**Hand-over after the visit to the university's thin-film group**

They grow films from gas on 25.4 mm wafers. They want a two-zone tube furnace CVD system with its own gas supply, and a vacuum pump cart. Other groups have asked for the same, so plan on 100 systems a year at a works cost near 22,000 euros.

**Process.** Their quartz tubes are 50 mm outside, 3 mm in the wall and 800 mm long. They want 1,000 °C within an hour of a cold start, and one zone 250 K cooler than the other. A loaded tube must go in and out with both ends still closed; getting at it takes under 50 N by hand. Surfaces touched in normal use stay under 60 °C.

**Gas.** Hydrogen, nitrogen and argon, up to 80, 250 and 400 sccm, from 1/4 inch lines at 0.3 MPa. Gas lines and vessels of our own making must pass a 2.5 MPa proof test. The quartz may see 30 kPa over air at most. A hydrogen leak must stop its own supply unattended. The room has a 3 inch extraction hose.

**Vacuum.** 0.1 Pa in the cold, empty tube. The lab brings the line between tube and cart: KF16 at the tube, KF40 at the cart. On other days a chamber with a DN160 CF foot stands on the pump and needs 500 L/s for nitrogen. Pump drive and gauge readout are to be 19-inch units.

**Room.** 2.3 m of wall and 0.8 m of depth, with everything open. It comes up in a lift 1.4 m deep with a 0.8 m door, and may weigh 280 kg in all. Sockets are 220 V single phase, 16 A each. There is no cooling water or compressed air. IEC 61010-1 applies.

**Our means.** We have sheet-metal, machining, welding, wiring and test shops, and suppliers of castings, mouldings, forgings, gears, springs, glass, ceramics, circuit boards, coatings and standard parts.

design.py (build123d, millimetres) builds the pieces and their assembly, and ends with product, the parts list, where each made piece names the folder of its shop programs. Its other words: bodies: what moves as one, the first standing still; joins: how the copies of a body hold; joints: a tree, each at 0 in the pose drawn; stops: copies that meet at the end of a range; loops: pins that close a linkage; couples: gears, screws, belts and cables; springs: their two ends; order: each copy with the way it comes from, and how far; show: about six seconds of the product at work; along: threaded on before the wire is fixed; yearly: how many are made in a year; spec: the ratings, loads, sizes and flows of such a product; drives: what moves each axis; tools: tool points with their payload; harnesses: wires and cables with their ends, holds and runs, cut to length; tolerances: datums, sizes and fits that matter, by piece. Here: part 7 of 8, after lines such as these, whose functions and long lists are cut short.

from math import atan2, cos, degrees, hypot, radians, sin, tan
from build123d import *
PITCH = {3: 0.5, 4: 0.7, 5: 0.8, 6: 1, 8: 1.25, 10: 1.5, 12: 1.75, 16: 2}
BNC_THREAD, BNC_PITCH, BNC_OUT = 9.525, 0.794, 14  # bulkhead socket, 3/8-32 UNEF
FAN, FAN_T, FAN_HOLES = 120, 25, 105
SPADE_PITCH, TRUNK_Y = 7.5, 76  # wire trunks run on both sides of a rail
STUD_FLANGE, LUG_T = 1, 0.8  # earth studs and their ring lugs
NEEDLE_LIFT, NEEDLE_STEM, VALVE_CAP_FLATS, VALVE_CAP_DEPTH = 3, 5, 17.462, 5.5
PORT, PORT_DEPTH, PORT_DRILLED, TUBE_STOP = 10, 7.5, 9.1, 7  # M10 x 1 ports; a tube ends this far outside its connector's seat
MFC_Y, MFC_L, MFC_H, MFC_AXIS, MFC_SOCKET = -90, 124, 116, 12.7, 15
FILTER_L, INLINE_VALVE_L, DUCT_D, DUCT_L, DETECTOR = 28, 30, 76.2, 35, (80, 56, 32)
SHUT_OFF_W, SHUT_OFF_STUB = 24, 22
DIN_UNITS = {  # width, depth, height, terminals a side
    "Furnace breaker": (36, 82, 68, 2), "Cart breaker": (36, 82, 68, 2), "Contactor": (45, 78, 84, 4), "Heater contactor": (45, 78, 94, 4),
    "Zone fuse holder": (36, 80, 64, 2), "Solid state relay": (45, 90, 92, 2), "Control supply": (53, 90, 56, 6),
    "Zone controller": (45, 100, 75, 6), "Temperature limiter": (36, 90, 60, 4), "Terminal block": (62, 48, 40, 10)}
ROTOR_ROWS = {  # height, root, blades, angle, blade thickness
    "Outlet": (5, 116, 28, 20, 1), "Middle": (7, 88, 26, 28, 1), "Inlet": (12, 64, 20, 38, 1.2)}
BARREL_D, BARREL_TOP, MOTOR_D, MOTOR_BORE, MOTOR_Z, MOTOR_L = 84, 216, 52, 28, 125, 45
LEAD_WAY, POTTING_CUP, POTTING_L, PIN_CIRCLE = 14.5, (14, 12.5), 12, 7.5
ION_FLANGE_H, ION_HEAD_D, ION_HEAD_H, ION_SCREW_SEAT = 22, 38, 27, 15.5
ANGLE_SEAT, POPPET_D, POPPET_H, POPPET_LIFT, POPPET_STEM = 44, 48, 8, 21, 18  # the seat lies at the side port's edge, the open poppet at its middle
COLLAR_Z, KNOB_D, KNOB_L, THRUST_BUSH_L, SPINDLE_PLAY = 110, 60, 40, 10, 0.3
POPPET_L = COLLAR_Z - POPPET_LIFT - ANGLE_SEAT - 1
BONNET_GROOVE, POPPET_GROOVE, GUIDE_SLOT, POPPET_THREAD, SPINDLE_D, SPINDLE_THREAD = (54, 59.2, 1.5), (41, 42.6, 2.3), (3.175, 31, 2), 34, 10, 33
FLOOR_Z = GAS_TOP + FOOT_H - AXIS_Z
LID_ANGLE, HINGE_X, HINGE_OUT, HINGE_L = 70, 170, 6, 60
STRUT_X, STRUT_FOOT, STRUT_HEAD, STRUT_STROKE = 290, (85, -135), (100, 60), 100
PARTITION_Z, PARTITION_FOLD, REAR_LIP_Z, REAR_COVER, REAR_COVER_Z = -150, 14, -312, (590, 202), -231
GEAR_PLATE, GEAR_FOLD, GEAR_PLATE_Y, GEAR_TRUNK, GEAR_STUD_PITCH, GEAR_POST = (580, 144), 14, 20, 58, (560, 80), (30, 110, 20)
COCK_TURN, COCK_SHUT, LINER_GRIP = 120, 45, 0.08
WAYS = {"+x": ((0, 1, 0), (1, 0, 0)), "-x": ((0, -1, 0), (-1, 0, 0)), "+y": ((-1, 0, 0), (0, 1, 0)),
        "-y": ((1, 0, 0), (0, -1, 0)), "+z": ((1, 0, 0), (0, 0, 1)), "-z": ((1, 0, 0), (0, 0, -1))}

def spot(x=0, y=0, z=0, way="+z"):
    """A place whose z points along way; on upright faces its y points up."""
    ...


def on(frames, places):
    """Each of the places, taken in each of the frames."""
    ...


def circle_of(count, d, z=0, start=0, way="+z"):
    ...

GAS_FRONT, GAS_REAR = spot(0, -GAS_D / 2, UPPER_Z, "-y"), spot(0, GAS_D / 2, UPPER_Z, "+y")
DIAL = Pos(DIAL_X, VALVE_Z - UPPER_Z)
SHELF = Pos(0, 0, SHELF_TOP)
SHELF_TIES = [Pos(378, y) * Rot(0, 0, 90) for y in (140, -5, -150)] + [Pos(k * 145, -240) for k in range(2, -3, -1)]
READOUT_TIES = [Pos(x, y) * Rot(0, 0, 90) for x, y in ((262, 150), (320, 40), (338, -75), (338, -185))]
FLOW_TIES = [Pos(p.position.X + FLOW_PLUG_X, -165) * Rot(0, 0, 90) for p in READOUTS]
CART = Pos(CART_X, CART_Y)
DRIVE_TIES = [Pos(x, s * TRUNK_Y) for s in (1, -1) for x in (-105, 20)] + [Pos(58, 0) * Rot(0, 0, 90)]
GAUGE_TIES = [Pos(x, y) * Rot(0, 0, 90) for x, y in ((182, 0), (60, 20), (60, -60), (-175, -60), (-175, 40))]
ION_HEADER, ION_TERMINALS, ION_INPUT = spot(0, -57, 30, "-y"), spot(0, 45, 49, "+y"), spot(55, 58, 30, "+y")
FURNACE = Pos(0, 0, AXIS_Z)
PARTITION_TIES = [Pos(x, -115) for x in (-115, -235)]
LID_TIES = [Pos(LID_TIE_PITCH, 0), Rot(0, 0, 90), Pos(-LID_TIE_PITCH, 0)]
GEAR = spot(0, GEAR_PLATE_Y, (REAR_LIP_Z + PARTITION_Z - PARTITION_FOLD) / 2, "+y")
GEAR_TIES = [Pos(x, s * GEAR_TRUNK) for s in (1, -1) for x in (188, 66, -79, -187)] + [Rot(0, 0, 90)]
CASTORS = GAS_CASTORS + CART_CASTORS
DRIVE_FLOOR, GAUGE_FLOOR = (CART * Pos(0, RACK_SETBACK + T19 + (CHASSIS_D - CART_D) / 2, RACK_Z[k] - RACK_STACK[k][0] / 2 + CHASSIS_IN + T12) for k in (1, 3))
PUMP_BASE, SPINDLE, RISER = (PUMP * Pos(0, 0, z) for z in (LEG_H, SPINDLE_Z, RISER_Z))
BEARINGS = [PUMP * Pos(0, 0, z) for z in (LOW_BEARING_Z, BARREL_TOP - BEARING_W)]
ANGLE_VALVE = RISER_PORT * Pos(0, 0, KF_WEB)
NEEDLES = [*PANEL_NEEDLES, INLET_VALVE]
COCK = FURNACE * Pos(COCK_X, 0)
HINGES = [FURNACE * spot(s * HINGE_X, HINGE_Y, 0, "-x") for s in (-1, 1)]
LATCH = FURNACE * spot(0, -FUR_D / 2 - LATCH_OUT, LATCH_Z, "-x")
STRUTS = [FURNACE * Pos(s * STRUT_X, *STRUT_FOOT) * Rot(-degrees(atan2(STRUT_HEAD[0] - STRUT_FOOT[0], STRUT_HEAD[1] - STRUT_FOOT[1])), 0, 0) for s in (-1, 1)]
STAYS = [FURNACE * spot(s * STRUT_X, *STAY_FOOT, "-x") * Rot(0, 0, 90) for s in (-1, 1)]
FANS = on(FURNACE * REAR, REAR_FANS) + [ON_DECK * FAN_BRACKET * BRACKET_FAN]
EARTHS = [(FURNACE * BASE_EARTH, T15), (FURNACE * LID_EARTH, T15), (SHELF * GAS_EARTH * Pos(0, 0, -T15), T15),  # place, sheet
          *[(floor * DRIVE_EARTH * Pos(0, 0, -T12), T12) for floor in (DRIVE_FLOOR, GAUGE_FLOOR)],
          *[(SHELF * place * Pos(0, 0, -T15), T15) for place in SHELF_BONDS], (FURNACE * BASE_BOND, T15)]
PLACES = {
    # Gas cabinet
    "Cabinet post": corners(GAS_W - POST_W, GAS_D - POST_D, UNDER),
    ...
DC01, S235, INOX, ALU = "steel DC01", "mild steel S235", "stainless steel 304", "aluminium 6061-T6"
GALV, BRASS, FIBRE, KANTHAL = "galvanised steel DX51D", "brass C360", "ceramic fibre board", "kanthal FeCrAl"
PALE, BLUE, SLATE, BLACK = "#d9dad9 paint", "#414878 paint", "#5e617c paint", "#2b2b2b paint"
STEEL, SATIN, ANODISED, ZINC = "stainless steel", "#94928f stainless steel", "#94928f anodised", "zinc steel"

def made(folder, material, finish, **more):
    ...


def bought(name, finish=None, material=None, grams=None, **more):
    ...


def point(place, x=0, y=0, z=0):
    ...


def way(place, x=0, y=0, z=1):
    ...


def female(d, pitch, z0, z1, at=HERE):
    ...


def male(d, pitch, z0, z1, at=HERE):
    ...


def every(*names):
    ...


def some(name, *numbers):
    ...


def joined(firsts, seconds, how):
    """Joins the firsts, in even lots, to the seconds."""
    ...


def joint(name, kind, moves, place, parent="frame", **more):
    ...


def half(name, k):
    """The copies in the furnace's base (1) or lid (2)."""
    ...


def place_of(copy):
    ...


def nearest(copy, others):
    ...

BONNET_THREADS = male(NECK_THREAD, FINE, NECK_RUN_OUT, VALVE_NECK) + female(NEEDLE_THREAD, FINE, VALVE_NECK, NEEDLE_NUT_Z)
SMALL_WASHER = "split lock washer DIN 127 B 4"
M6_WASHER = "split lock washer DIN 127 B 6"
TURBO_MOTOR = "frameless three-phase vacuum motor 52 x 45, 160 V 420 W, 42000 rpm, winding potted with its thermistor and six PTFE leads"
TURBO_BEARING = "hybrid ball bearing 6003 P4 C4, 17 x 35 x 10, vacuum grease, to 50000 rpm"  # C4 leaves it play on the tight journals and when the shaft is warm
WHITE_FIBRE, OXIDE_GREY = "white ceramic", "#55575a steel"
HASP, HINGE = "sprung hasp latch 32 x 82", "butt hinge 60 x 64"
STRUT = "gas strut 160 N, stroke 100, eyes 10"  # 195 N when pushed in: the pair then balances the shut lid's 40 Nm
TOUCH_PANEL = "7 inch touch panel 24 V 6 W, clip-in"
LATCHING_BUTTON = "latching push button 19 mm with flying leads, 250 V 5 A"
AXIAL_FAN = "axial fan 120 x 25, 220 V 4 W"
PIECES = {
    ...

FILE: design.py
    "Bearing cup": made("bearing_cup", ALU, ANODISED),
    "Cup seal": bought("ORING 48x2", material="rubber FKM"),
    "Cup screw": bought("ISO4762 M4x50"),
    "Bearing retainer": made("bearing_retainer", INOX, STEEL),
    "Retainer screw": bought("ISO7380 M3x10", STEEL, INOX),
    "Retainer washer": bought("split lock washer DIN 127 B 3", STEEL, "stainless spring steel 301", 0.1),
    "Bearing carrier": made("bearing_carrier", INOX, STEEL),
    "Damping ring": bought("ORING 39.5x1.5", material="rubber FKM"),
    "Bearing outer ring": bought(TURBO_BEARING, "steel", "bearing steel 100Cr6", 24),
    "Bearing inner ring": bought(TURBO_BEARING, "steel", "bearing steel 100Cr6", 12),
    "Bearing wave spring": bought("bearing preload wave washer 41.5 x 34, 3 free, 80 N", STEEL, "stainless spring steel 301", 1.5),
    "Rotor shaft": made("rotor_shaft", "stainless steel 17-4PH", STEEL),
    "Rotor sleeve": made("rotor_sleeve", "stainless steel 17-4PH", STEEL),
    "Rotor nut": bought("ISO4035 M14x1.5", STEEL, INOX),
    "Turbo rotor": made("turbo_rotor", "aluminium 7075-T6", "aluminium"),
    "Drag stator": made("drag_stator", ALU, "aluminium"),
    "Outlet stator half": made("outlet_stator_half", "aluminium 5052-H32", "aluminium"),
    "Middle stator half": made("middle_stator_half", "aluminium 5052-H32", "aluminium"),
    "Inlet stator half": made("inlet_stator_half", "aluminium 5052-H32", "aluminium"),
    "Outlet stator spacer": made("outlet_stator_spacer", ALU, "aluminium"),
    "Middle stator spacer": made("middle_stator_spacer", ALU, "aluminium"),
    "Inlet stator spacer": made("inlet_stator_spacer", ALU, "aluminium"),
    "Stack ring": bought("ORING 168x3", material="rubber FKM"),
    "Motor stator": bought(TURBO_MOTOR, "copper", "electrical steel", 560),
    "Motor rotor": bought(TURBO_MOTOR, "steel", "steel", 85),
    "Motor socket": bought("hermetic 7-pin flange socket 26 x 26 with potting cup, 250 V 7 A", STEEL, INOX, 30),
    "Socket seal": bought("ORING 17x1.5", material="rubber FKM"),
    "Socket screw": bought("ISO4762 M3x8", STEEL, INOX),
    "Socket potting": made("socket_potting", "cast epoxy", "black plastic"),
    "Inlet screen": bought("splinter screen DN160", STEEL, INOX, 70),
    # Manifold, angle valve and lines
    "Cover flange": made("cover_flange", INOX, SATIN),
    "CF160 gasket": bought("CF160 copper gasket", "copper", "copper OFHC", 85),
    "CF160 bolt": bought("ISO4017 M8x55", SATIN, INOX),
    "CF160 nut": bought("ISO4032 M8", SATIN, INOX),
    "Riser": made("riser", INOX, SATIN),
    "Riser port": made("riser_port", INOX, SATIN),
    "CF40 gasket": bought("CF40 copper gasket", "copper", "copper OFHC", 13),
    "Ion gauge": bought("nude hot-cathode ionisation gauge on CF40, 10 W", SATIN, INOX, 620),
    "CF40 screw": bought("ISO4762 M6x35", SATIN, INOX),
    "CF40 nut": bought("ISO4032 M6", SATIN, INOX),
    "Angle valve body": made("angle_valve_body", INOX, SATIN),
    "Valve port": made("valve_port", INOX, SATIN),
    "Valve bonnet": made("valve_bonnet", INOX, SATIN),
    "Bonnet seal": bought("ORING 54x2", material="rubber FKM"),
    "Bonnet screw": bought("ISO4762 M4x20", STEEL, INOX),
    "Guide pin": bought("ISO2338 3x6"),
    "Valve poppet": made("valve_poppet", INOX, STEEL, threads=female(SPINDLE_D, PITCH[SPINDLE_D], 0, -POPPET_THREAD, Pos(0, 0, POPPET_L))),
    "Poppet seal": bought("ORING 40x3", material="rubber FKM"),
    "Valve bellows": made("valve_bellows", "stainless steel 316L", STEEL),
    "Valve spindle": made("valve_spindle", "bronze CuAl10", "nickel", threads=male(SPINDLE_D, PITCH[SPINDLE_D], -SPINDLE_THREAD, -3)),
    "Thrust bush": bought("oiled sintered bush 10 x 14 x 10", STEEL, "sintered steel", 5),
    "Handwheel": made("handwheel", ALU, ANODISED),
    "Handwheel pin": bought("ISO2338 5x40"),
    "KF40 blank": bought("KF40 blank flange", SATIN, INOX, 65),
    "KF40 ring": bought("KF40 centring ring", STEEL, INOX, 10),
    "KF40 seal": bought("ORING 42x5", material="rubber FKM"),
    "KF40 clamp": bought("KF40 hinged clamp with wing nut", SATIN, "aluminium", 65),
    "KF40 jaw": bought("KF40 hinged clamp with wing nut", SATIN, "aluminium", 45),
    "KF25 ring": bought("KF25 centring ring", STEEL, INOX, 8),
    "KF25 seal": bought("ORING 28x5", material="rubber FKM"),
    "KF25 clamp": bought("KF25 hinged clamp with wing nut", STEEL, "aluminium", 50),
    "KF25 jaw": bought("KF25 hinged clamp with wing nut", STEEL, "aluminium", 30),
    "KF16 ring": bought("KF16 centring ring", STEEL, INOX, 4),
    "KF16 seal": bought("ORING 18x5", material="rubber FKM"),
    "KF16 clamp": bought("KF16 hinged clamp with wing nut", STEEL, "aluminium", 40),
    "KF16 jaw": bought("KF16 hinged clamp with wing nut", STEEL, "aluminium", 20),
    "Foreline block": made("foreline_block", INOX, SATIN),
    "Block seal": bought("ORING 27x2.5", material="rubber FKM"),
    "Block screw": bought("ISO4762 M5x50"),
    "Foreline nipple": made("foreline_nipple", INOX, SATIN),
    "Foreline tee": made("foreline_tee", INOX, STEEL),
    "Gauge branch": made("gauge_branch", INOX, STEEL),
    "Pirani gauge": bought("Pirani resistance gauge head KF16, 5 V 0.2 W", STEEL, INOX, 130),
    "Foreline bellows": made("foreline_bellows", "stainless steel 316L", STEEL),
    "Bellows cuff": made("bellows_cuff", "stainless steel 316L", STEEL),
    "Foreline pipe": made("foreline_pipe", INOX, STEEL),
    "KF25 stub": made("kf25_stub", INOX, STEEL),
    "Exhaust pipe": made("exhaust_pipe", INOX, STEEL),
    "KF16 stub": made("kf16_stub", INOX, STEEL),
    # Furnace: base and lid
    "Furnace body": made("furnace_body", DC01, PALE),
    "Furnace back": made("furnace_back", DC01, PALE),
    "Furnace side": made("furnace_side", DC01, PALE),
    "Partition": made("partition", DC01, PALE),
    "Lid front": made("lid_front", DC01, PALE),
    "Lid back": made("lid_back", DC01, PALE),
    "Lid side": made("lid_side", DC01, PALE),
    "Lid brace": made("lid_brace", DC01, PALE),
    "Lid cap": made("lid_cap", DC01, BLUE),
    "Cap tab": made("panel_tab", S235, BLUE),
    "Cap hook": made("cap_hook", S235, BLUE),
    "Cap screw": bought("ISO7380 M4x8"),
    "Ledge": made("ledge", S235, PALE),
    "Lid rest": made("lid_rest", DC01, PALE),
    "Switch bracket": made("switch_bracket", DC01, PALE),
    "Switch striker": made("switch_striker", DC01, PALE),
    "Collar half": made("collar_half", ALU, PALE),
    "Collar screw": bought("ISO7380 M4x8"),
    "Rubber foot": bought("FOOT 20x2"),
    "Hold-down pad": made("hold_down_pad", DC01, BLUE),
    "Hold-down nut": bought("CLINCH M6"),
    "Hold-down screw": bought("ISO4762 M6x12"),
    "Hold-down washer": bought(M6_WASHER, ZINC, "spring steel", 0.8),
    "Lid handle": made("lid_handle", INOX, "chrome"),
    "Handle plate": made("handle_plate", INOX, STEEL),
    "Handle screw": bought("ISO7380 M6x12"),
    "Latch base": bought(HASP, "chrome", INOX, 25),
    "Latch hasp": bought(HASP, "chrome", INOX, 45),
    "Latch keeper": bought("slotted latch keeper 26 x 12", "chrome", INOX, 14),
    "Latch screw": bought("ISO7380 M3x8"),
    "Base hinge leaf": bought(HINGE, STEEL, INOX, 65),
    "Lid hinge leaf": bought(HINGE, STEEL, INOX, 55),
    "Hinge screw": bought("ISO7380 M5x10"),
    "Strut pin": made("strut_pin", S235, PALE),
    "Stay pin": made("stay_pin", S235, PALE),
    "Strut clip": bought("DIN6799 8"),
    "Strut barrel": bought(STRUT, BLACK, "steel", 75),
    "Strut rod": bought(STRUT, "chrome", "steel", 40),
    "Lid stay": made("lid_stay", INOX, STEEL),
    "Screen plate": made("screen_plate", DC01, "#fafafa paint"),
    "Screen stud": bought("weld stud ISO 13918, M4 x 8", "copper", S235, 1, threads=male(4, 0.7, 1, 8)),
    "Screen nut": bought("ISO4032 M4"),
    "Touch screen": bought(TOUCH_PANEL, "#1c2438 plastic", "PC-ABS V0", 420),
    "Screen glass": bought(TOUCH_PANEL, "#1f68cc plastic", "glass", 36),
    "Power button": bought(LATCHING_BUTTON, "black plastic", "PA6 V0", 22, threads=male(19, 1, 0, -16)),
    "Power button cap": bought(LATCHING_BUTTON, "white plastic", "PC", 1),
    "Power button nut": bought("panel nut M19, fine", "nickel", "brass", 4, threads=female(19, 1, 0, 3)),
    "Rear cover": made("rear_cover", DC01, PALE),
    "Rear cover screw": bought("TAPPING 4.2x9.5"),
    "Mains switch": bought("two-pole rocker switch 250 V 20 A, snap-in", "black plastic", "PA6 V0", 16),
    # Switchgear, fans, glands and earth studs of all units
    "Switchgear plate": made("switchgear_plate", GALV, ZINC),
    "Plate post": made("plate_post", DC01, PALE),
    "Plate stud": bought("STUD M4x10"),
    "Plate nut": bought("ISO4032 M4"),
    "DIN rail": bought("top-hat rail 35 x 7.5 x 250", ZINC, "steel", 85),
    "Rail screw": bought("ISO7380 M4x8"),
    "Rail washer": bought(SMALL_WASHER, STEEL, "stainless spring steel 301", 0.2),
    "Rail nut": bought("ISO4032 M4"),
    "Furnace breaker": bought("two-pole circuit breaker C16, 250 V", "white plastic", "PA6 V0", 220),
    "Cart breaker": bought("two-pole circuit breaker C10, 250 V", "white plastic", "PA6 V0", 220),
    "Contactor": bought("three-pole contactor 25 A, coil 220 V 3 W", "grey plastic", "PA6-GF30 V0", 350),
    "Heater contactor": bought("three-pole contactor 250 V 25 A, coil 24 V 5 W", "grey plastic", "PA6-GF30 V0", 480),
    "Zone fuse holder": bought("two-pole fuse holder 10 x 38 with two 10 A gR fuses, 250 V", "white plastic", "PA6 V0", 130),
    "Solid state relay": bought("solid-state relay 250 V 25 A with heat sink", "black plastic", "aluminium", 380),
    "Control supply": bought("rail power supply 220 V to 24 V 60 W", "dark grey plastic", "PC-ABS V0", 200),
    "Zone controller": bought("two-loop programmable PID controller, type K, 24 V 3 W", "grey plastic", "PC-ABS V0", 180),
    "Temperature limiter": bought("two-channel over-temperature cut-out, type K, 24 V 2 W", "grey plastic", "PC-ABS V0", 130),
    "Terminal block": bought("ten rail terminals 32 A with bridges and one 2 A fuse", "grey plastic", "PA6 V0", 100),
    "Fan frame": bought(AXIAL_FAN, "black plastic", "PBT-GF30 V0", 130),
    "Fan impeller": bought(AXIAL_FAN, "black plastic", "PBT-GF30 V0", 50),
    "Fan screw": bought("ISO7380 M4x35"),
    "Fan nut": bought("ISO10511 M4"),
    "Cable gland": bought("GLAND M16", "nickel", BRASS),
    "Cable gland nut": bought("lock nut for cable gland, M16 fine", "nickel", BRASS, 9, threads=female(16, 1.5, 0, 5)),
    "Small gland": bought("GLAND M12", "nickel", BRASS),
    "Small gland nut": bought("lock nut for cable gland, M12 fine", "nickel", BRASS, 6, threads=female(12, 1.5, 0, 5)),
    "Earth stud": bought("STUD M4x12"),
    "Earth nut": bought("flange lock nut M4 with toothed face", ZINC, "steel", 1.2, threads=female(4, 0.7, 0, 4.6)),
    "Bonding stud": bought("flanged earth weld stud M4 x 12", "copper", S235, 1.6, threads=male(4, 0.7, STUD_FLANGE, 12)),
    # Furnace: chamber
    "Inner shell": made("inner_shell", INOX, STEEL),
    "Shell end": made("shell_end", INOX, STEEL),
    "Vent strip": made("vent_strip", INOX, STEEL),
    "Shell screw": bought("TAPPING 4.2x9.5", STEEL, INOX),
    "Ledge screw": bought("ISO7380 M4x8"),
    "Ledge washer": bought(SMALL_WASHER, STEEL, "stainless spring steel 301", 0.2),
    "Lower heater block": made("lower_heater_block", FIBRE, WHITE_FIBRE),
    "Upper heater block": made("upper_heater_block", FIBRE, WHITE_FIBRE),
    "Zone divider": made("zone_divider", FIBRE, WHITE_FIBRE),
    "End block": made("end_block", FIBRE, WHITE_FIBRE),
    "Lid end block": made("lid_end_block", FIBRE, WHITE_FIBRE),
    "Heating coil": made("heating_coil", KANTHAL, OXIDE_GREY),
    "Coil link": made("coil_link", KANTHAL, OXIDE_GREY),
    "Coil tail": made("coil_tail", KANTHAL, OXIDE_GREY),
    "Tail packing": bought("mouldable ceramic fibre cement, 1260 C", WHITE_FIBRE, FIBRE, 3),
    "Heater terminal": bought("flanged steatite lead-through with screw clamp, 250 V 25 A", "white ceramic", "ceramic steatite", 25),
    "Terminal screw": bought("TAPPING 4.2x9.5", STEEL, INOX),
    "Thermocouple": bought("duplex type K thermocouple in alumina sheath 8 x 90", "white ceramic", "ceramic Al2O3", 40),
    "Thermocouple screw": bought("TAPPING 4.2x9.5", STEEL, INOX),
    "Lid switch": bought("tongue-operated door interlock switch 24 V 3 A, 125 C, snap-in", "black plastic", "PBT-GF30 V0", 10),
    # Tube and its ends
    "Quartz tube": made("quartz_tube", "quartz glass", "clear"),
    "Heat plug": made("heat_plug", FIBRE, WHITE_FIBRE),
    "Plug hook": made("plug_hook", KANTHAL, OXIDE_GREY),
    "Sample boat": bought("quartz boat 36 x 100", "clear", "quartz glass", 24),
    "Substrate": bought("silicon substrate 25.4", "dark grey paint", "crystal silicon", 0.6, prop=True),
    "Flange sleeve": made("flange_sleeve", INOX, "chrome"),
    "Tube seal": bought("ORING 49x4", material="rubber FKM"),  # 60 Shore A; silicone would let in more air than the outlet can pump at 4.4e-5 mbar
    "Pressure ring": made("pressure_ring", INOX, STEEL),

    "Tube buffer": bought("PTFE washer 51 x 44 x 3", "white plastic", "PTFE", 4),
    "Flange cap": made("flange_cap", INOX, "chrome"),
    "Flange screw": bought("ISO7380 M5x12", STEEL, INOX),
    "Inlet pipe": made("inlet_pipe", INOX, "chrome"),
    "Relief boss": made("relief_boss", INOX, "chrome"),
    "Gauge stem": made("gauge_stem", INOX, "chrome"),
    "Tube gauge": bought("digital vacuum gauge with its own cell, M10x1 taper", "#bfbfbb paint", "aluminium", 110, threads=male(PORT, 1, 0, -6)),
    "Inlet valve body": made("inlet_valve_body", INOX, "chrome", threads=BONNET_THREADS),
    "Gas flange": made("gas_flange", INOX, "chrome"),
    "Hose tail": made("hose_tail", INOX, "chrome"),
    "Outlet pipe": made("outlet_pipe", INOX, "chrome"),
    "Outlet valve body": made("outlet_valve_body", INOX, STEEL),
    "Outlet valve liner": made("outlet_valve_liner", "PTFE", "white plastic"),
    "Tube port seal": bought("ORING 14x1.5", material="rubber FKM"),
    "Exhaust port seal": bought("ORING 8x1.5", material="rubber FKM"),
    "Liner pin": bought("ISO2338 3x6", STEEL, INOX),
    "Plug washer": bought("PTFE washer 22 x 16 x 1", "white plastic", "PTFE", 0.4),
    "Plug spring": bought("stacked wave spring 21.5 x 16, 9 free, 25 N at 4", STEEL, "stainless spring steel 301", 1.5),
    "Outlet valve plug": made("outlet_valve_plug", "stainless steel 316", STEEL),
    "Plug seal": bought("ORING 8.5x2", material="rubber FKM"),
    "Outlet valve cover": made("outlet_valve_cover", INOX, STEEL),
    "Valve cover seal": bought("ORING 31x1.5", material="rubber FKM"),
    "Valve cover screw": bought("ISO4762 M3x10", STEEL, INOX),
    "Stop pin": bought("ISO2338 4x8"),
    "Ball detent": bought("press-in spring plunger 4 x 5 with collar and 3 mm ball, 6 N", STEEL, INOX, 0.3),
    "Outlet valve knob": made("outlet_valve_knob", ALU, "#161616 paint"),
    "Knob set screw": bought("ISO4026 M4x12"),
    "Outlet valve lever": bought("ISO2338 6x50", STEEL, INOX),
}

# ---------------------------------------------------------------- Wiring
def row(copy, by, local, labels, pitch=0):
    """Wire ends side by side along x of a place on the copy, leaving along its z; "-" is a free terminal."""
    place, labels = place_of(copy) * local, labels.split()
    pins = {label: point(place, (k - (len(labels) - 1) / 2) * pitch) for k, label in enumerate(labels) if label != "-"}
    middle = [round(sum(v) / len(pins), 3) for v in zip(*pins.values())]
    return {"on": copy, "by": by, "at": middle, "out": way(place), "row": way(place, 1, 0, 0), "pins": pins}


def terminals(copy, side, labels):
    """The front or lower (-y) row of a rail unit, or its rear or upper (+y) one. Both read along +x: two labels at the same place in their rows are the two ends of one pole."""
    w, d, h, poles = DIN_UNITS[copy.rpartition("-")[0]]
    return row(copy, "ferrule", spot(z=0.7 * h, way=side) * Pos(0, 0, d / 2) * Rot(0, 0, 180 * (side == "+y")), labels, w / poles)


def rail_unit(name, copy, front, rear):
    return {f"{name} front": terminals(copy, "-y", front), f"{name} rear": terminals(copy, "+y", rear)}


def earth_ring(k, side, label, layer=0):
    return row(f"Earth stud-{k}", "ring M4", spot(z=EARTHS[k - 1][1] + LUG_T * layer, way=side) * Rot(0, 0, 90), label)


def heater_end(k, side, label):
    place = place_of(f"Heater terminal-{k}")
    return row(f"Heater terminal-{k}", "ferrule", place.inverse() * spot(*point(place, z=14), side) * Pos(0, 0, 11), label)


def rocker_end(copy, labels):
    return row(copy, "spade 4.8", spot(z=-24, way="-z") * Rot(0, 0, 90), labels, SPADE_PITCH)


def fan_lead(k, labels):
    return row(f"Fan frame-{k}", "lead", Pos(40, -52, FAN_T), labels, 2)


def inlet_end(copy):
    return row(copy, "spade 4.8", spot(z=-26, way="-z"), "L PE N", SPADE_PITCH)


def socket_back(copy, labels, depth=8):
    """Solder cups, evenly spaced on the insert's pin circle; a lone one stands in its middle."""
    back, names = spot(z=-depth, way="-z"), labels.split()
    cups = on(place_of(copy) * back, circle_of(len(names), PIN_CIRCLE if len(names) > 1 else 0))
    return {**row(copy, "solder", back, labels), "pins": {name: point(cup) for name, cup in zip(names, cups)}}


def plug(copy, by, mouth, **more):
    place = place_of(copy) * mouth
    return {"on": copy, "by": by, "at": point(place), "out": way(place), "row": way(place, 1, 0, 0), **more}


def open_end(copy):
    """A cord that goes on outside this gland."""
    return {"by": "open", "at": point(place_of(copy), z=90), "out": way(place_of(copy), z=-1)}


def sleeved(*via):
    return {"via": list(via), "cover": "grey sleeve"}


def shrunk(*via):
    return {"via": list(via), "cover": "shrink"}


def tie(copy, place, height):
    return {"tie": copy, "at": point(place, z=height), "along": way(place, 1, 0, 0)}


def gland(copy):
    return {"by": copy, "at": point(place_of(copy), z=12), "along": way(place_of(copy))}


def under_plate(x):
    """The way under the switchgear plate to the furnace's front."""
    return [point(FURNACE, x, GEAR_PLATE_Y + y, FLOOR_Z + 12) for y in (5, -30)]


def breakout(frame, x, y, z, side):
    return {"at": point(frame, x, y, z), "along": list(WAYS[side][1])}


def harness(name, after, ends, holds, runs, wires=None, **more):
    """Each label's wire runs from one end that bears it to the next; a small last letter tells wires of one net apart."""
    chains = [(label, size, [end for end in ends if label in ends[end].get("pins", ())]) for labels, size in (wires or {}).items() for label in labels.split()]
    return {"name": name, "after": after, "ends": ends, "holds": holds, "runs": runs, **more,
            "wires": [[label.rstrip("abc"), f"{a}.{label}", f"{b}.{label}", *size] for label, size, chain in chains for a, b in zip(chain, chain[1:])]}


def cable(name, after, kind, start, end, holds, run, cores, amps):
    cores = [[net, *[net if "pins" in at else str(k) for at in (start, end)], colour, 0 if net == "PE" else amps] for k, (net, colour) in enumerate(cores, 1)]
    return harness(name, after, {"a": start, "b": end}, holds, [run], cables=[{"kind": kind, "from": "a", "to": "b", "cores": cores}])


def leads(name, after, start, end, holds, run, wires):
    """Single wires between two ends; a board's pins follow their order."""
    wires = [[net, *[f"{key}.{net.split('>')[-1] if 'pins' in at else k}" for key, at in (("a", start), ("b", end))], *size] for k, (net, *size) in enumerate(wires, 1)]
    return {**harness(name, after, {"a": start, "b": end}, holds, [run]), "wires": wires}


def header(board, ref, **more):
    return {"board": board, "ref": ref, **more}


def supply_end(k, labels):
    return row(f"Power supply-{k}", "ferrule", spot(0, 47, 18, "+y"), labels, 9.5)


def bonding_ring(k, side, layer=0):
    return row(f"Bonding stud-{k}", "ring M4", spot(z=STUD_FLANGE + LUG_T * layer, way=side) * Rot(0, 0, 90), "PE")


def bond(name, after, start, length, end):
    """The earth lead of a panel or frame that carries mains parts."""
    return leads(name, after, start, end, {}, ["a", length, "b"], [("PE", "1.5 mm2 green-yellow flex")])


def detector_end(labels):
    return row("Hydrogen detector-1", "ferrule", spot(0, -DETECTOR[1] / 2 - 8, 16, "-y"), labels, 7.5)


def cart_cord(name, unit_inlet, k, lengths, amps):
    """From an inlet in the cart's rear panel to its rack unit. A second lead in the inlet's earth crimp earths the panel, and through it the frame."""
    ends = {"a": plug(unit_inlet, "C13", INLET_MOUTH), "b": inlet_end(f"Cart inlet-{k}"), "earth": bonding_ring(8, ("+x", "-x")[k - 2], k - 2)}
    cores = [[net, str(n), net, colour, 0 if net == "PE" else amps] for n, (net, colour) in enumerate(MAINS_CORES, 1)]
    return harness(name, "@gauge unit", ends, {}, [["a", lengths[0], "b"], ["b", lengths[1], "earth"]], {"PE": ("1 mm2 green-yellow flex",)},
                   cables=[{"kind": "3x1 cable", "from": "a", "to": "b", "cores": cores}])


def gauge_ties(*numbers):
    return {f"t{k}": tie("Gauge chassis-1", GAUGE_FLOOR * GAUGE_TIES[k - 1], 3.5) for k in numbers}


def flow_cable(k, run):
    ends = {"a": header(f"Readout board-{k}", "J3"), "b": plug(f"Flow controller-{k}", "D-sub 15", Pos(0, 0, MFC_H) * Rot(0, 0, 90), keyed=f"labelled channel {k}")}
    cores = [[net, str(n), str(pin), colour, amps] for n, (net, pin, colour, amps) in enumerate(FLOW_CORES, 1)]
    return harness(f"Flow controller cable {k}", "@gas panel", ends, {"tie": tie("Gas shelf-1", SHELF * FLOW_TIES[k - 1], 3)}, [run],
                   cables=[{"kind": "8x0.14 screened cable", "from": "a", "to": "b", "cores": cores}])


def switched_supply(name, after, k, switch, stud, holds, runs):
    ends = {"inlet": inlet_end(f"Mains inlet-{k}"), "switch": rocker_end(switch, "L0 N0 L N"), "earth": earth_ring(stud, "+x", "PE"),
            "supply": supply_end(k, "L0 N0 PEa - - - -"), "supply earth": earth_ring(stud, "-y", "PEa", 1)}
    return harness(name, after, ends, holds, runs, {"L L0": ("0.75 mm2 brown", 0.3), "N N0": ("0.75 mm2 blue", 0.3), "PE PEa": ("0.75 mm2 green-yellow",)})


# Supplies, all 220 V single phase:
# - Furnace, 14 A: cord, mains switch, C16 breaker, contactor. From the left its terminals are the coil, zone 2's neutral, zone 1's neutral and live.
#   A 10 A fuse and a solid-state relay for each zone feed its lower and upper coil bank in series (32 ohm, 6.8 A).
#   Terminal block: 1 to 4 pass the lower heaters' leads on; 6 to 8 are bridged for neutral; 10 is the 2 A fuse for both fans and the 24 V supply,
#   and 9 is bridged to its fused side. The 24 V feed screen, controller and limiter, and the contactor's coil through power button, lid switch
#   and limiter, so that no mains is left above the partition once the lid is open. Each thermocouple has one pair for the controller, one for the limiter.
#   The lower chamber gets its leads on the bench; they pass down through the partition's glands as it is lowered, and end behind the rear cover.
# - Pump drive, 5 A: cord, inlet, C10 breaker, contactor. From the left its terminals are the coil, the holding contact across the start button,
#   neutral and live. It feeds vane pump, fan and inverter. Terminal block: 1 to 3 are bridged for the switched neutral, 4 to 6 for the switched live,
#   7 and 8 for neutral; 10 is the 2 A fuse for buttons and lamps, and 9 is bridged to its fused side.
#   The turbopump is started from the inverter's keypad once the Pirani gauge reads under 15 Pa; the vane pump's inlet valve shuts when it stops.
#   The inverter feeds the turbo motor (160 V, 2 A), reads its thermistor and works the keypad and both lamps. The motor cable's earth
#   ends on the stator's core, which is shrunk into the bare bore of the spindle housing. The potted stator's own leads are drawn out through
#   the housing's side, soldered to the socket there and potted in its cup; vacuum epoxy holds their slack to the bore, clear of the shaft.
#   Every solder cup of a panel socket is covered with shrink tube.
# - Gauge unit, 0.3 A, and gas cabinet, 0.2 A: fused inlet, rocker switch, supply of +15, -15 and 5 V for boards, gauges and flow controllers.
#   The ionisation gauge's collector has a coaxial line of its own, from the gauge's plug to the electrometer.
#   The hydrogen detector's relay holds the shut-off valve at the hydrogen inlet open; after a trip, argon and nitrogen still purge the tube.
#   +15 and -15 V loop through the three readout boards; each feeds its flow controller (0.2 A, 0.5 A fuses) by a screened cable, which
#   also carries set point, flow signal and the two valve overrides. Each panel with mains parts has its own earth lead.
# Two wires at one terminal share a twin ferrule. Signal wires in a mains loom are insulated for mains.
# The thermocouples' leads are type K extension wire, not copper
CORD_GLAND = place_of("Cable gland-3")
CHAMBER_IN = {"after": "@lower chamber"}
MAINS_CORES = (("L", "brown"), ("N", "blue"), ("PE", "green-yellow"))
SOCKET_MOUTH, INLET_MOUTH, SHUT_OFF_LEADS = Pos(0, 0, 16), Pos(0, 5, 3), spot(SHUT_OFF_W / 2 - 1, 30, SHUT_OFF_STUB + SHUT_OFF_W / 2, "+x")
DC_WIRES = [("+15V", "AWG22 red", 0.8), ("GND", "AWG22 black", 0.8), ("-15V", "AWG22 violet", 0.6)]
DC_PINS = {net: k for k, (net, *_) in enumerate(DC_WIRES, 1)}
ION_PINS, ION_CORES = "F1 F2 GRID PE", (("F1", "brown", 2), ("F2", "blue", 2), ("GRID", "black", 0.01), ("PE", "green-yellow", 0))
ION_WIRES = [("+15V", "AWG22 red", 1.4), ("GND", "AWG22 black", 1.4), ("-15V", "AWG22 violet", 0.05),
             *[(net, f"AWG26 {colour}", 0.001) for net, colour in (("EMIT", "yellow"), ("DEGAS", "orange"), ("LOG", "green"), ("READY", "white"))]]
FLOW_CORES = [("VP", 7, "red", 0.2), ("GND", 5, "brown", 0.2), ("VN", 6, "blue", 0.2), ("SET", 8, "yellow", 0.001), ("FLOW", 2, "green", 0.001),
              ("GND", 12, "white", 0.001), ("CLOSE", 3, "grey", 0.001), ("PURGE", 4, "pink", 0.001)]  # net, pin of the 15-way D-sub, colour, amps
HARNESSES = [
    harness("Furnace cord", "Ledge screw-1",
            {"supply": open_end("Cable gland-3"),
             "jacket": {"by": "strip", "at": point(CORD_GLAND, z=-22), "along": way(CORD_GLAND, z=-1), "pins": {net: point(CORD_GLAND, z=-22) for net, _ in MAINS_CORES}},
             "switch": rocker_end("Mains switch-1", "L0 N0 L N"), "breaker": terminals("Furnace breaker-1", "+y", "N0 L0"), "earth": earth_ring(1, "-x", "PE")},
            {"gland": gland("Cable gland-3")},
            [["supply", 79, "gland", 34, "jacket", 240, "earth"], sleeved("jacket", 115, "switch", 240, point(FURNACE, -55, 150, -235), point(FURNACE, -10, 125, -215), "breaker")],
            {"L L0": ("2.5 mm2 brown", 14), "N N0": ("2.5 mm2 blue", 14), "PE": ("2.5 mm2 green-yellow",)},
            cables=[{"kind": "3x2.5 cable", "d": 9.6, "from": "supply", "to": "jacket", "cores": [[net, net, net, colour, 0 if net == "PE" else 14] for net, colour in MAINS_CORES]}]),
    harness("Furnace loom", "Plate nut-1",
            {"breaker": terminals("Furnace breaker-1", "-y", "N1 L1"),
             **rail_unit("contactor", "Heater contactor-1", "COIL N1a N1 L1", "0Vb N2b N2a L2"),
             "fuse 1": terminals("Zone fuse holder-1", "+y", "- L2"), "fuse 2": terminals("Zone fuse holder-1", "+y", "L2 -"),
             "fuses front": terminals("Zone fuse holder-1", "-y", "FUSED2 FUSED1"),
             **rail_unit("relay 1", "Solid state relay-1", "ZONE1 FUSED1", "FIRE1 COM1"), **rail_unit("relay 2", "Solid state relay-2", "ZONE2 FUSED2", "FIRE2 COM2"),
             **rail_unit("block", "Terminal block-1", "ZONE2 MID2 MID1 ZONE1 - N1a N1 NC LC L1", "- - - - - - NCa NCb LCa LCb"),
             **rail_unit("supply", "Control supply-1", "+24V 0V +24Va 0Va +24Vb 0Vb", "NC LC - - - -"),
             **rail_unit("controller", "Zone controller-1", "COM1 COM2 D+ D- +24V 0V", "- - - - FIRE2 FIRE1"),
             "limiter": terminals("Temperature limiter-1", "-y", "SHUT COIL +24V 0V"),
             "screen": row("Touch screen-1", "ferrule", spot(40, -20, -30, "-z"), "+24Va 0Va D+ D-", 5),
             "button": row("Power button-1", "lead", spot(z=-32, way="-z"), "+24Vb ON", 8),
             "lid switch": row("Lid switch-1", "spade 4.8", spot(z=-30, way="-z"), "ON SHUT", 12),
             "fan 1": fan_lead(1, "LCb NCb"), "fan 2": fan_lead(2, "LCa NCa"), "earth": earth_ring(1, "+x", "PE", 1), "lid earth": earth_ring(2, "+y", "PE"),
             **{f"heater {k}": heater_end(k, side, label) for k, (side, label) in enumerate((("+x", "N2b"), ("+x", "MID2"), ("-x", "MID1"), ("-x", "N2a")), 5)}},
            {**{name: tie("Switchgear plate-1", FURNACE * GEAR * place, {"cross": 6, "r4": 5.5, "f1": 3.5}.get(name, 7))
                for name, place in zip("r1 r2 r3 r4 f1 f2 f3 f4 cross".split(), GEAR_TIES)},
             "front riser": gland("Small gland-1"), "rear riser": gland("Small gland-2"), "base gland": gland("Cable gland-1"), "lid gland": gland("Cable gland-2"),
             "lid fork": breakout(FURNACE, 80, 155, 105, "+z"),
             **{f"b{k}": tie("Lid brace-1", place_of("Lid brace-1") * place, 3.5) for k, place in enumerate(LID_TIES, 1)},
             **{f"p{k}": tie("Partition-1", FURNACE * Pos(0, 0, PARTITION_Z) * place, 3) for k, place in enumerate(PARTITION_TIES, 1)}},
            [["relay 2 rear", 95, "r1", 124, "r2", 150, "r3", 115, "r4", 70, "supply rear"], ["relay 2 front", 95, "f1", 124, "f2", 150, "f3", 115, "f4", 70, "supply front"],
             ["r2", 126, point(FURNACE, -25, 28, -178), point(FURNACE, 0, 28, -195), "cross", 115, "f3"],
             ["r1", 85, "relay 1 rear"], ["r1", 260, point(FURNACE, -275, 60, -165), point(FURNACE, -265, 130, -165), "fan 2"],
             ["r2", 98, "contactor rear"], ["r2", 90, "fuse 1"], sleeved("r2", 109, "fuse 2"),
             ["r3", 75, "block rear"], ["r3", 310, "earth"], ["r4", 90, "controller rear"], ["r4", 260, "fan 1"],
             ["f1", 85, "relay 1 front"], ["f1", 100, "fuses front"], ["f2", 85, "contactor front"], ["f2", 71, "breaker"], ["f3", 74, "block front"],
             ["f4", 100, "limiter"], sleeved("f4", 400, *under_plate(150), "screen"), ["f4", 320, *under_plate(220), "button"], ["f4", 80, "controller front"],
             sleeved("f2", 380, *under_plate(-30), "front riser", 125, "p1", 125, "p2", 140, "lid switch"),
             sleeved("r2", 175, point(FURNACE, -20, 55, -163), point(FURNACE, -25, 125, -185), "rear riser", 134, "base gland"),
             {"via": ["base gland", 240, "lid gland"], "cover": "conduit 7.5"},
             sleeved("lid gland", 75, "lid fork"), ["lid fork", 90, "lid earth"],
             sleeved("lid fork", 215, "b2"), ["b2", 150, "b1", 125, "heater 7"], ["b1", 125, "heater 8"], ["b2", 150, "b3", 125, "heater 6"], ["b3", 125, "heater 5"]],
            {"L1 L2": ("2.5 mm2 brown silicone", 14), "N1": ("2.5 mm2 blue silicone", 14), "N1a": ("2.5 mm2 blue silicone", 6.8),
             "FUSED1 FUSED2 ZONE1 ZONE2 MID1 MID2": ("1.5 mm2 brown PTFE flex", 6.8), "N2a N2b": ("1.5 mm2 blue PTFE flex", 6.8), "PE": ("1.5 mm2 green-yellow silicone",),
             "LC LCa LCb": ("0.5 mm2 red silicone", 0.2), "NC NCa NCb": ("0.5 mm2 blue", 0.2), "+24Vb ON SHUT COIL": ("0.5 mm2 orange silicone", 0.2),
             "+24V +24Va FIRE1 FIRE2 D+": ("0.25 mm2 orange 600 V", 0.3), "0V 0Va 0Vb COM1 COM2 D-": ("0.25 mm2 grey 600 V", 0.3)}),
    harness("Lower heater leads", "Thermocouple screw-1",
            {**{f"heater {k}": heater_end(k, side, label) for k, (side, label) in enumerate((("-x", "ZONE1"), ("-x", "MID1"), ("+x", "MID2"), ("+x", "ZONE2")), 1)},
             "block": {**terminals("Terminal block-1", "+y", "ZONE2 MID2 MID1 ZONE1 - - - - - -"), **CHAMBER_IN}},
            {"riser": {**gland("Small gland-4"), **CHAMBER_IN}, "fork": breakout(FURNACE, 0, 0, -140, "+y"), "rear fork": breakout(FURNACE, 0, 90, -136, "+y")},
            [["heater 1", 215, "fork", 95, "rear fork"], ["heater 4", 215, "fork"], ["heater 2", 210, "rear fork"], ["heater 3", 210, "rear fork"],
             sleeved("rear fork", 90, "riser", 165, "block")],
            {"ZONE1 ZONE2 MID1 MID2": ("1.5 mm2 brown PTFE flex", 6.8)}),
    harness("Thermocouple leads", "Thermocouple screw-1",
            {**{f"probe {k}": row(f"Thermocouple-{k}", "lead", spot(z=10, way=side) * Pos(0, 0, 11), f"K{k}+ K{k}- S{k}+ S{k}-", 1.6) for k, side in ((1, "-y"), (2, "+y"))},
             "controller": {**terminals("Zone controller-1", "+y", "K2- K2+ K1- K1+ - -"), **CHAMBER_IN},
             "limiter": {**terminals("Temperature limiter-1", "+y", "S2- S2+ S1- S1+"), **CHAMBER_IN}},
            {"riser": {**gland("Small gland-3"), **CHAMBER_IN}, "upper fork": breakout(FURNACE, 35, 156, -132, "+z"), "lower fork": breakout(FURNACE, 110, 125, -172, "+x")},
            [sleeved("probe 1", 190, "upper fork", 33, "riser", 95, "lower fork"), sleeved("probe 2", 230, "upper fork"),
             ["controller", 90, "lower fork"], ["limiter", 75, "lower fork"]],
            {"K1+ K2+ S1+ S2+": ("0.75 mm2 green PTFE", 0.001), "K1- K2- S1- S2-": ("0.75 mm2 white PTFE", 0.001)}),
    switched_supply("Gas cabinet mains", "@gas panel", 1, "Gas power switch-1", 3,
                    {f"t{k}": tie("Gas shelf-1", SHELF * place, 3.5) for k, place in enumerate(SHELF_TIES, 1)},
                    [["earth", 200, "inlet"], sleeved("inlet", 238, "t1"), ["supply earth", 120, "supply"], sleeved("supply", 105, "t1"),
                     sleeved("t1", 150, "t2", 150, "t3", 145, "t4", 150, "t5", 150, "t6", 150, "t7", 150, "t8", 150, "switch")]),
    {**harness("Readout supply", "@gas panel",
               {"supply": supply_end(1, "- - - +15V GND -15V -"), "board": header("Readout board-3", "J1"), "detector": detector_end("- - - - +15V GND")},
               {"panel": {**tie("Tie mount-6", place_of("Tie mount-6"), 8), "after": "@port panel"},
                **{f"t{k}": tie("Gas shelf-1", SHELF * place, 3.5 if k == 1 else 2.5) for k, place in enumerate(READOUT_TIES, 1)}},
               [sleeved("supply", 105, "t1", 145, "t2", 125, "t3", 115, "t4", 150, "board"), sleeved("detector", 115, "panel", 200, "supply")]),
     "wires": [*[[net, f"supply.{net}", f"board.{DC_PINS[net]}", size, amps] for net, size, amps in DC_WIRES],
               *[[net, f"supply.{net}", f"detector.{net}", size, 0.3] for net, size, _ in DC_WIRES[:2]]]},
    leads("Shut-off valve leads", "@port panel", detector_end("OPEN GND - - - -"), row("Shut-off valve-1", "lead", SHUT_OFF_LEADS, "OPEN GND", 2),
          {"panel": tie("Tie mount-7", place_of("Tie mount-7"), 7.5)}, sleeved("a", 125, "panel", 140, "b"), [("OPEN", "AWG22 orange", 0.2), ("GND", "AWG22 black", 0.2)]),
    *[leads(f"Readout link {k}", "Readout screw-1", header(f"Readout board-{k + 1}", "J2"), header(f"Readout board-{k}", "J1"), {},
            {"via": ["a", 215, "b"], "cover": "twisted"}, DC_WIRES) for k in (1, 2)],
    *[flow_cable(k, ["a", 160, "tie", length, "b"]) for k, length in enumerate((360, 335, 360), 1)],
    bond("Gas panel earth", "@gas panel", earth_ring(6, "+x", "PE"), 240, bonding_ring(1, "+x")),
    bond("Port panel earth", "@port panel", earth_ring(7, "-x", "PE"), 200, bonding_ring(2, "+x")),
    bond("Rear cover earth", "Plate nut-1", earth_ring(8, "+x", "PE"), 230, bonding_ring(3, "+y")),
    bond("Lid cap earth", "Strut clip-7", earth_ring(2, "-x", "PE", 1), 260, bonding_ring(9, "-x")),
    bond("Cart panel earth", "@gauge unit", bonding_ring(6, "+y"), 210, bonding_ring(4, "-x")),
    bond("Cart frame earth", "@gauge unit", bonding_ring(7, "-x", 1), 190, bonding_ring(5, "+x")),
    switched_supply("Gauge unit mains", "Panel socket nut-5", 2, "Gauge power switch-1", 5, gauge_ties(1),
                    [["earth", 135, "inlet", 125, "t1", 125, "switch"], ["supply earth", 140, "supply", 100, "t1"]]),
    leads("Gauge board supply", "Panel socket nut-5", supply_end(2, "- - - +15V GND -15V -"), header("Gauge board-1", "J1"), gauge_ties(2, 3),
          sleeved("a", 115, "t2", 85, "t3", 90, "b"), [("+15V", "AWG22 red", 1.6), ("GND", "AWG22 black", 1.6), ("-15V", "AWG22 violet", 0.05)]),
    leads("Ion module link", "Panel socket nut-5", header("Gauge board-1", "J2"), plug("Ion module-1", "JST XH 7", ION_HEADER), {}, sleeved("a", 115, "b"), ION_WIRES),
    leads("Pirani leads", "Panel socket nut-5", header("Gauge board-1", "J3"), socket_back("Panel socket-5", "FIL+ FIL- REF+ REF-"), gauge_ties(4, 5),
          {"via": ["a", 90, "t4", 105, "t5", 120, "b"], "cover": "twisted"},
          [(net, f"AWG24 {colour}", 0.05) for net, colour in (("FIL+", "brown"), ("GND>FIL-", "blue"), ("REF+", "white"), ("GND>REF-", "black"))]),
    leads("Ion gauge leads", "Panel socket nut-5", row("Ion module-1", "ferrule", ION_TERMINALS, ION_PINS, 10), socket_back("Panel socket-4", ION_PINS), {},
          sleeved("a", 165, "b"), [(net, f"0.5 mm2 {colour} PTFE", amps) for net, colour, amps in ION_CORES]),
    harness("Collector lead", "Panel socket nut-5", {"a": plug("Ion module-1", "SMA", ION_INPUT), "b": socket_back("Collector socket-1", "ION")}, {}, [["a", 53, "b"]],
            cables=[{"kind": "coax", "d": 2.5, "from": "a", "to": "b", "amps": 0.001}]),
    harness("Drive loom", "Panel socket nut-3",
            {"inlet": inlet_end("Cart inlet-1"), "earth": earth_ring(4, "+x", "PE"), "vane socket": socket_back("Panel socket-3", "L2a N2a PEa"),
             "load earth": earth_ring(4, "-x", "PEa", 1), "inverter": row("Inverter-1", "ferrule", spot(0, 62.5, 97, "+y"), "L2 N2 PEa U V W PEb", 11),
             "signals": row("Inverter-1", "ferrule", spot(-52.5, -40, 100, "-x"), "T1 T2 LCa UP TRIP +5V 0V D+ D-", 5),
             **rail_unit("breaker", "Cart breaker-1", "N1 L1", "N L"),
             **rail_unit("block", "Terminal block-2", "- - - - - - NCa N1 LC L1", "N2b N2a N2 L2b L2a L2 - NC - LCa"),
             "holding contact": terminals("Contactor-1", "+y", "- COIL - -"), **rail_unit("contactor", "Contactor-1", "COIL RUN N1 L1", "NC - N2 L2"),
             "turbo socket": socket_back("Panel socket-1", "U V W PEb T1 T2"), "fan socket": socket_back("Panel socket-2", "L2b N2b"),
             "stop": row("Stop button-1", "solder", spot(0, -5, -35, "-z"), "LC RUN", 8), "start": row("Start button-1", "solder", spot(0, -5, -35, "-z"), "RUN COIL", 8),
             "fault lamp": row("Fault lamp-1", "ferrule", spot(z=-42, way="-z"), "TRIP NCa", 9), "run lamp": row("Run lamp-1", "ferrule", spot(z=-42, way="-z"), "UP NCa", 9),
             "keypad": row("Inverter keypad-1", "lead", spot(-20, 20, -16, "-z"), "+5V 0V D+ D-", 2)},
            {name: tie("Drive chassis-1", DRIVE_FLOOR * place, {"cross": 4.5, "r1": 8, "f1": 6, "f2": 5}.get(name, 7)) for name, place in zip("r1 r2 f1 f2 cross".split(), DRIVE_TIES)},
            [["earth", 135, "inlet", 195, "r2", 130, "r1", 85, "block rear"], ["r2", 100, "cross", 100, "f2", 130, "f1", 70, "block front"],
             ["r2", 180, "inverter"], shrunk("r2", 115, "vane socket"), ["r2", 61, "load earth"], ["r2", 75, "breaker rear"],
             ["r1", 100, "contactor rear"], ["r1", 90, "holding contact"], shrunk("r1", 98, "turbo socket"), shrunk("r1", 105, "fan socket"), ["f2", 140, "signals", 115, "keypad"],
             ["f2", 85, "breaker front"], ["f2", 60, "fault lamp"], ["f2", 125, "run lamp"], ["f1", 90, "contactor front"], ["f1", 90, "start"], ["f1", 100, "stop"]],
            {"L L1 L2": ("1.5 mm2 brown", 5), "N N1 N2": ("1.5 mm2 blue", 5), "L2a L2b": ("1 mm2 brown", 2.5), "N2a N2b": ("1 mm2 blue", 2.5),
             "PE PEa PEb": ("1.5 mm2 green-yellow",), "U V W": ("0.75 mm2 black", 2), "LC LCa RUN COIL UP TRIP": ("0.5 mm2 red", 0.1),
             "NC NCa": ("0.5 mm2 blue", 0.1), "+5V D+ T1": ("0.25 mm2 orange 600 V", 0.1), "0V D- T2": ("0.25 mm2 grey 600 V", 0.1)}),
    harness("Motor leads", "Motor stator-1",
            {"winding": row("Motor stator-1", "lead", spot(0, 19, -12, "-z"), "U V W PE T1 T2", 1.4), "socket": socket_back("Motor socket-1", "U V W PE T1 T2", POTTING_L)},
            {"slack": {"by": "glue", "on": "Spindle housing-1", "after": "Motor socket-1", **breakout(SPINDLE * Rot(0, 0, 15), MOTOR_D / 2 - 2.2, 0, 33, "-z")}},
            [sleeved("winding", 38, "slack", 56, "socket")],
            {"U V W": ("0.34 mm2 white PTFE", 2), "PE": ("0.34 mm2 green-yellow PTFE",), "T1 T2": ("0.22 mm2 yellow PTFE", 0.01)}),
    cable("Turbo cable", "@gauge unit", "6x0.75 screened cable", plug("Panel socket-1", "M17 7", SOCKET_MOUTH),
          plug("Motor socket-1", "M17 7", SOCKET_MOUTH * Rot(0, 0, 90), exit=[1, 0, 0], fitted_in_place=True),
          {"post": tie("Tie mount-1", place_of("Tie mount-1"), 9.2), "gland": gland("Cable gland-4")}, ["a", 345, "post", 155, "gland", 120, "b"],
          (("U", "brown"), ("V", "black"), ("W", "grey"), MAINS_CORES[2], ("T1", "white"), ("T2", "red")), 2),
    cable("Fan cable", "@gauge unit", "2x1 cable", plug("Panel socket-2", "M17 2", SOCKET_MOUTH), fan_lead(3, "L N"),
          {f"deck {k}": tie(f"Tie mount-{k}", place_of(f"Tie mount-{k}"), 8.2) for k in (4, 5)},
          ["a", 485, point(CART, -35, 190, 480), point(CART, 0, 180, 260), "deck 5", 145, "deck 4", 150, "b"], MAINS_CORES[:2], 0.1),
    cable("Vane pump cable", "@gauge unit", "3x1 cable", plug("Panel socket-3", "M17 3", SOCKET_MOUTH), row("Vane pump-1", "lead", spot(105, 40, 168, "+y"), "L N PE", 2),
          {}, ["a", 360, "b"], MAINS_CORES, 2.5),
    cable("Pirani cable", "@gauge unit", "4x0.25 screened cable", plug("Panel socket-5", "M17 4", SOCKET_MOUTH), plug("Pirani gauge-1", "M12 4", Pos(0, 0, 88)),
          {}, ["a", 380, "b"], (("FIL+", "brown"), ("FIL-", "blue"), ("REF+", "white"), ("REF-", "black")), 0.05),
    harness("Ion gauge cable", "@gauge unit",
            {"supply": plug("Panel socket-4", "M17 4", SOCKET_MOUTH, keyed="coded insert"), "collector": plug("Collector socket-1", "BNC", Pos(0, 0, BNC_OUT)),
             "gauge": plug("Ion gauge-1", "M17 7", Pos(0, 0, ION_FLANGE_H + ION_HEAD_H - 5), exit=[0, 1, 0], fitted_in_place=True)},
            {"gland": gland("Cable gland-5"), **{f"post {k}": tie(f"Tie mount-{k}", place_of(f"Tie mount-{k}"), 9.6) for k in (2, 3)}},
            [["supply", 195, "post 3"], ["collector", 350, "post 3"], {"via": ["post 3", 145, "post 2", 160, "gland", 505, "gauge"], "cover": "grey braid"}],
            cables=[{"kind": "4x0.5 screened cable", "from": "supply", "to": "gauge", "cores": [[net, str(k), str(k), *more] for k, (net, *more) in enumerate(ION_CORES, 1)]},
                    {"kind": "coax", "d": 2.5, "from": "collector", "to": "gauge", "amps": 0.001}]),
    cart_cord("Drive cord", "Cart inlet-1", 2, (290, 115), 5),
    cart_cord("Gauge unit cord", "Mains inlet-2", 3, (480, 110), 0.3),
]

STATOR_HALVES, SPACERS = (every(*[f"{row} {part}" for row in ROTOR_ROWS]) for part in ("stator half", "stator spacer"))
ROTOR = every("Rotor shaft", "Motor rotor", "Bearing inner ring", "Rotor sleeve", "Turbo rotor", "Rotor nut")
LID = [
    *every("Lid front", "Lid back", "Lid side", "Lid brace", "Lid cap", "Cap tab", "Cap hook", "Cap screw", "Lid handle", "Handle plate", "Handle screw", "Latch base", "Lid hinge leaf",
           "Switch striker", "Upper heater block", "Lid end block"),
    *[copy for name in ("Ledge", "Collar half", "Collar screw", "Latch screw", "Hinge screw", "Strut pin", "Stay pin", "Strut clip", "Inner shell", "Shell end", "Vent strip",
                        "Shell screw", "Ledge screw", "Ledge washer", "Zone divider", "Heating coil", "Coil link", "Coil tail", "Tail packing", "Heater terminal", "Terminal screw")
      for copy in half(name, 2)],
    "Cable gland-2", "Cable gland nut-2", "Earth stud-2", "Earth nut-2", "Bonding stud-9", f"Earth nut-{len(EARTHS) + 9}",
]
NEEDLE_VALVES = ["hydrogen valve", "nitrogen valve", "argon valve", "mixed gas valve", "tube inlet valve"]
BODIES = {
    "frame": ["Cabinet top-1"],
    "lid": LID,
    "hasp": ["Latch hasp-1"],
    "rotor": ROTOR,
    "handwheel": every("Handwheel", "Handwheel pin", "Valve spindle", "Thrust bush"),
    "poppet": every("Valve poppet", "Poppet seal"),
    "outlet plug": every("Outlet valve plug", "Plug seal", "Outlet valve knob", "Knob set screw", "Outlet valve lever"),
    **{f"strut barrel {k}": [f"Strut barrel-{k}"] for k in (1, 2)},
    **{f"strut rod {k}": [f"Strut rod-{k}"] for k in (1, 2)},
    **{f"stay {k}": [f"Lid stay-{k}"] for k in (1, 2)},
    "dial hand": ["Dial pointer-1"],
    **{f"needle {k}": [f"Valve needle-{k}", f"Needle seal-{k}", f"Valve bar-{k}"] for k in range(1, 6)},
    **{f"flow knob {k}": [f"Potentiometer spindle-{k}", f"Flow knob-{k}", f"Flow knob grip-{k}"] for k in (1, 2, 3)},
    **{f"impeller {k}": [f"Fan impeller-{k}"] for k in (1, 2, 3)},
    **{f"castor fork {k}": [f"Castor fork-{k}"] for k in range(1, 9)},
    **{f"castor wheel {k}": [f"Castor wheel-{k}"] for k in range(1, 9)},
}
HANDWHEEL_TURN, NEEDLE_TURN = 360 * POPPET_LIFT / PITCH[10], 360 * NEEDLE_LIFT
JOINTS = [
    joint("lid", "hinge", "lid", HINGES[0], range=[0, LID_ANGLE], after={"latch": 60}, holds_by=["Strut barrel-1", "Strut rod-1"]),
    joint("latch", "hinge", "hasp", LATCH, "lid", range=[0, 80], holds_by="hand"),
    joint("turbo rotor", "hinge", "rotor", BEARINGS[1]),
    joint("isolation valve", "hinge", "handwheel", ANGLE_VALVE * Pos(0, 0, COLLAR_Z), range=[0, HANDWHEEL_TURN]),
    joint("poppet lift", "slide", "poppet", ANGLE_VALVE * Pos(0, 0, ANGLE_SEAT), range=[0, POPPET_LIFT]),
    joint("outlet valve", "hinge", "outlet plug", COCK, range=[0, COCK_TURN], holds_by=["Plug seal-1", "Outlet valve cover-1"]),  # and more by the sprung taper
    *[joint(name, "screw", f"needle {k}", place, pitch=1, range=[0, NEEDLE_TURN]) for k, (name, place) in enumerate(zip(NEEDLE_VALVES, NEEDLES), 1)],
    *[joint(f"strut swing {k}", "hinge", f"strut rod {k}", place * spot(way="-x"), range=[-5, 35]) for k, place in enumerate(STRUTS, 1)],
    *[joint(f"strut stroke {k}", "slide", f"strut barrel {k}", place, f"strut rod {k}", range=[0, STRUT_STROKE]) for k, place in enumerate(STRUTS, 1)],
    *[joint(f"stay swing {k}", "hinge", f"stay {k}", place, range=[-5, 35]) for k, place in enumerate(STAYS, 1)],
    joint("tank pressure", "hinge", "dial hand", GAS_FRONT * DIAL, range=[-135, 135], holds_by="load"),
    *[joint(f"flow setting {k}", "hinge", f"flow knob {k}", place, range=[-150, 150]) for k, place in enumerate(PLACES["Flow knob"], 1)],
    *[joint(f"fan {k}", "hinge", f"impeller {k}", place) for k, place in enumerate(FANS, 1)],
    *[joint(f"castor swivel {k}", "hinge", f"castor fork {k}", place) for k, place in enumerate(CASTORS, 1)],
    *[joint(f"castor roll {k}", "hinge", f"castor wheel {k}", place, f"castor fork {k}") for k, place in enumerate(PLACES["Castor wheel"], 1)],
]
STOPS = [
    {"joint": "lid", "at": 0, "between": ["Lid side-1", "Lid rest-1"]},
    {"joint": "lid", "at": LID_ANGLE, "between": ["Stay pin-3", "Lid stay-1"]},
    {"joint": "isolation valve", "at": 0, "between": ["Valve poppet-1", "Angle valve body-1"]},
    {"joint": "isolation valve", "at": HANDWHEEL_TURN, "between": ["Valve poppet-1", "Valve bonnet-1"]},
    *[{"joint": "outlet valve", "at": at, "between": ["Outlet valve knob-1", "Stop pin-1"]} for at in (0, COCK_TURN)],
    *[{"joint": name, "at": NEEDLE_TURN, "between": [f"Valve needle-{k}", f"Valve cap-{k}"]} for k, name in enumerate(NEEDLE_VALVES, 1)],
]

JOINS = [
    # Frames and housings: MIG seams, ground flush where they show; ledges plug-welded, runners spot-welded
    *[join for rails in ("Cabinet sill", "Cabinet mid rail", "Long bearer") for join in joined(some("Cabinet post", 1, 3, 2, 4), every(rails), "weld")],
    *joined(every("Cabinet post"), every("Cabinet side rail"), "weld"),
    *joined(every("Cross bearer") * 2, every("Long bearer"), "weld"),
    *joined(every("Long bearer", "Cross bearer", "Hold-down pad"), "Cabinet top-1", "weld"),
    *joined(every("Cabinet sill"), "Cabinet floor-1", "weld"),
    ["Extraction spigot-1", "Port panel-1", "weld"],
    *joined(some("Castor pad", 1, 2, 3, 4), every("Cabinet post"), "weld"),
    *joined(some("Castor pad", 1, 3, 2, 4), every("Cabinet sill"), "weld"),
    *joined(some("Castor pad", 5, 7, 6, 8), every("Deck rail"), "weld"),
    *[[tab, nearest(tab, every("Cabinet post", "Cart post")), "weld"] for tab in every("Panel tab")],
    *joined(every("Deck rail", "Leg bearer", "Cart post"), "Cart deck-1", "weld"),
    *joined(every("Leg bearer") * 2, every("Deck rail"), "weld"),
    *joined(some("Cart post", 1, 3, 2, 4), every("Cart bearer"), "weld"),
    *joined(every("Cart bearer"), "Cart top-1", "weld"),
    *joined(every("Left rack rail", "Right rack rail"), some("Cart post", 1, 3), "weld"),
    *joined(some("Chassis runner", 1, 2, 1, 2, 3, 4, 3, 4), every("Cart post"), "weld"),
    *joined(every("Drive chassis", "Gauge chassis"), every("Drive panel", "Gauge panel"), "weld"),
    *joined(every("Furnace body", "Furnace back", "Partition") * 2, every("Furnace side"), "weld"),
    *joined(every("Lid front", "Lid back", "Lid brace") * 2, every("Lid side"), "weld"),
    *joined(every("Ledge"), every("Furnace back", "Furnace body", "Lid back", "Lid front"), "weld"),
    *joined(every("Strut pin"), every("Furnace side", "Lid side"), "weld"),
    *joined(every("Stay pin"), every("Furnace side", "Lid side"), "weld"),
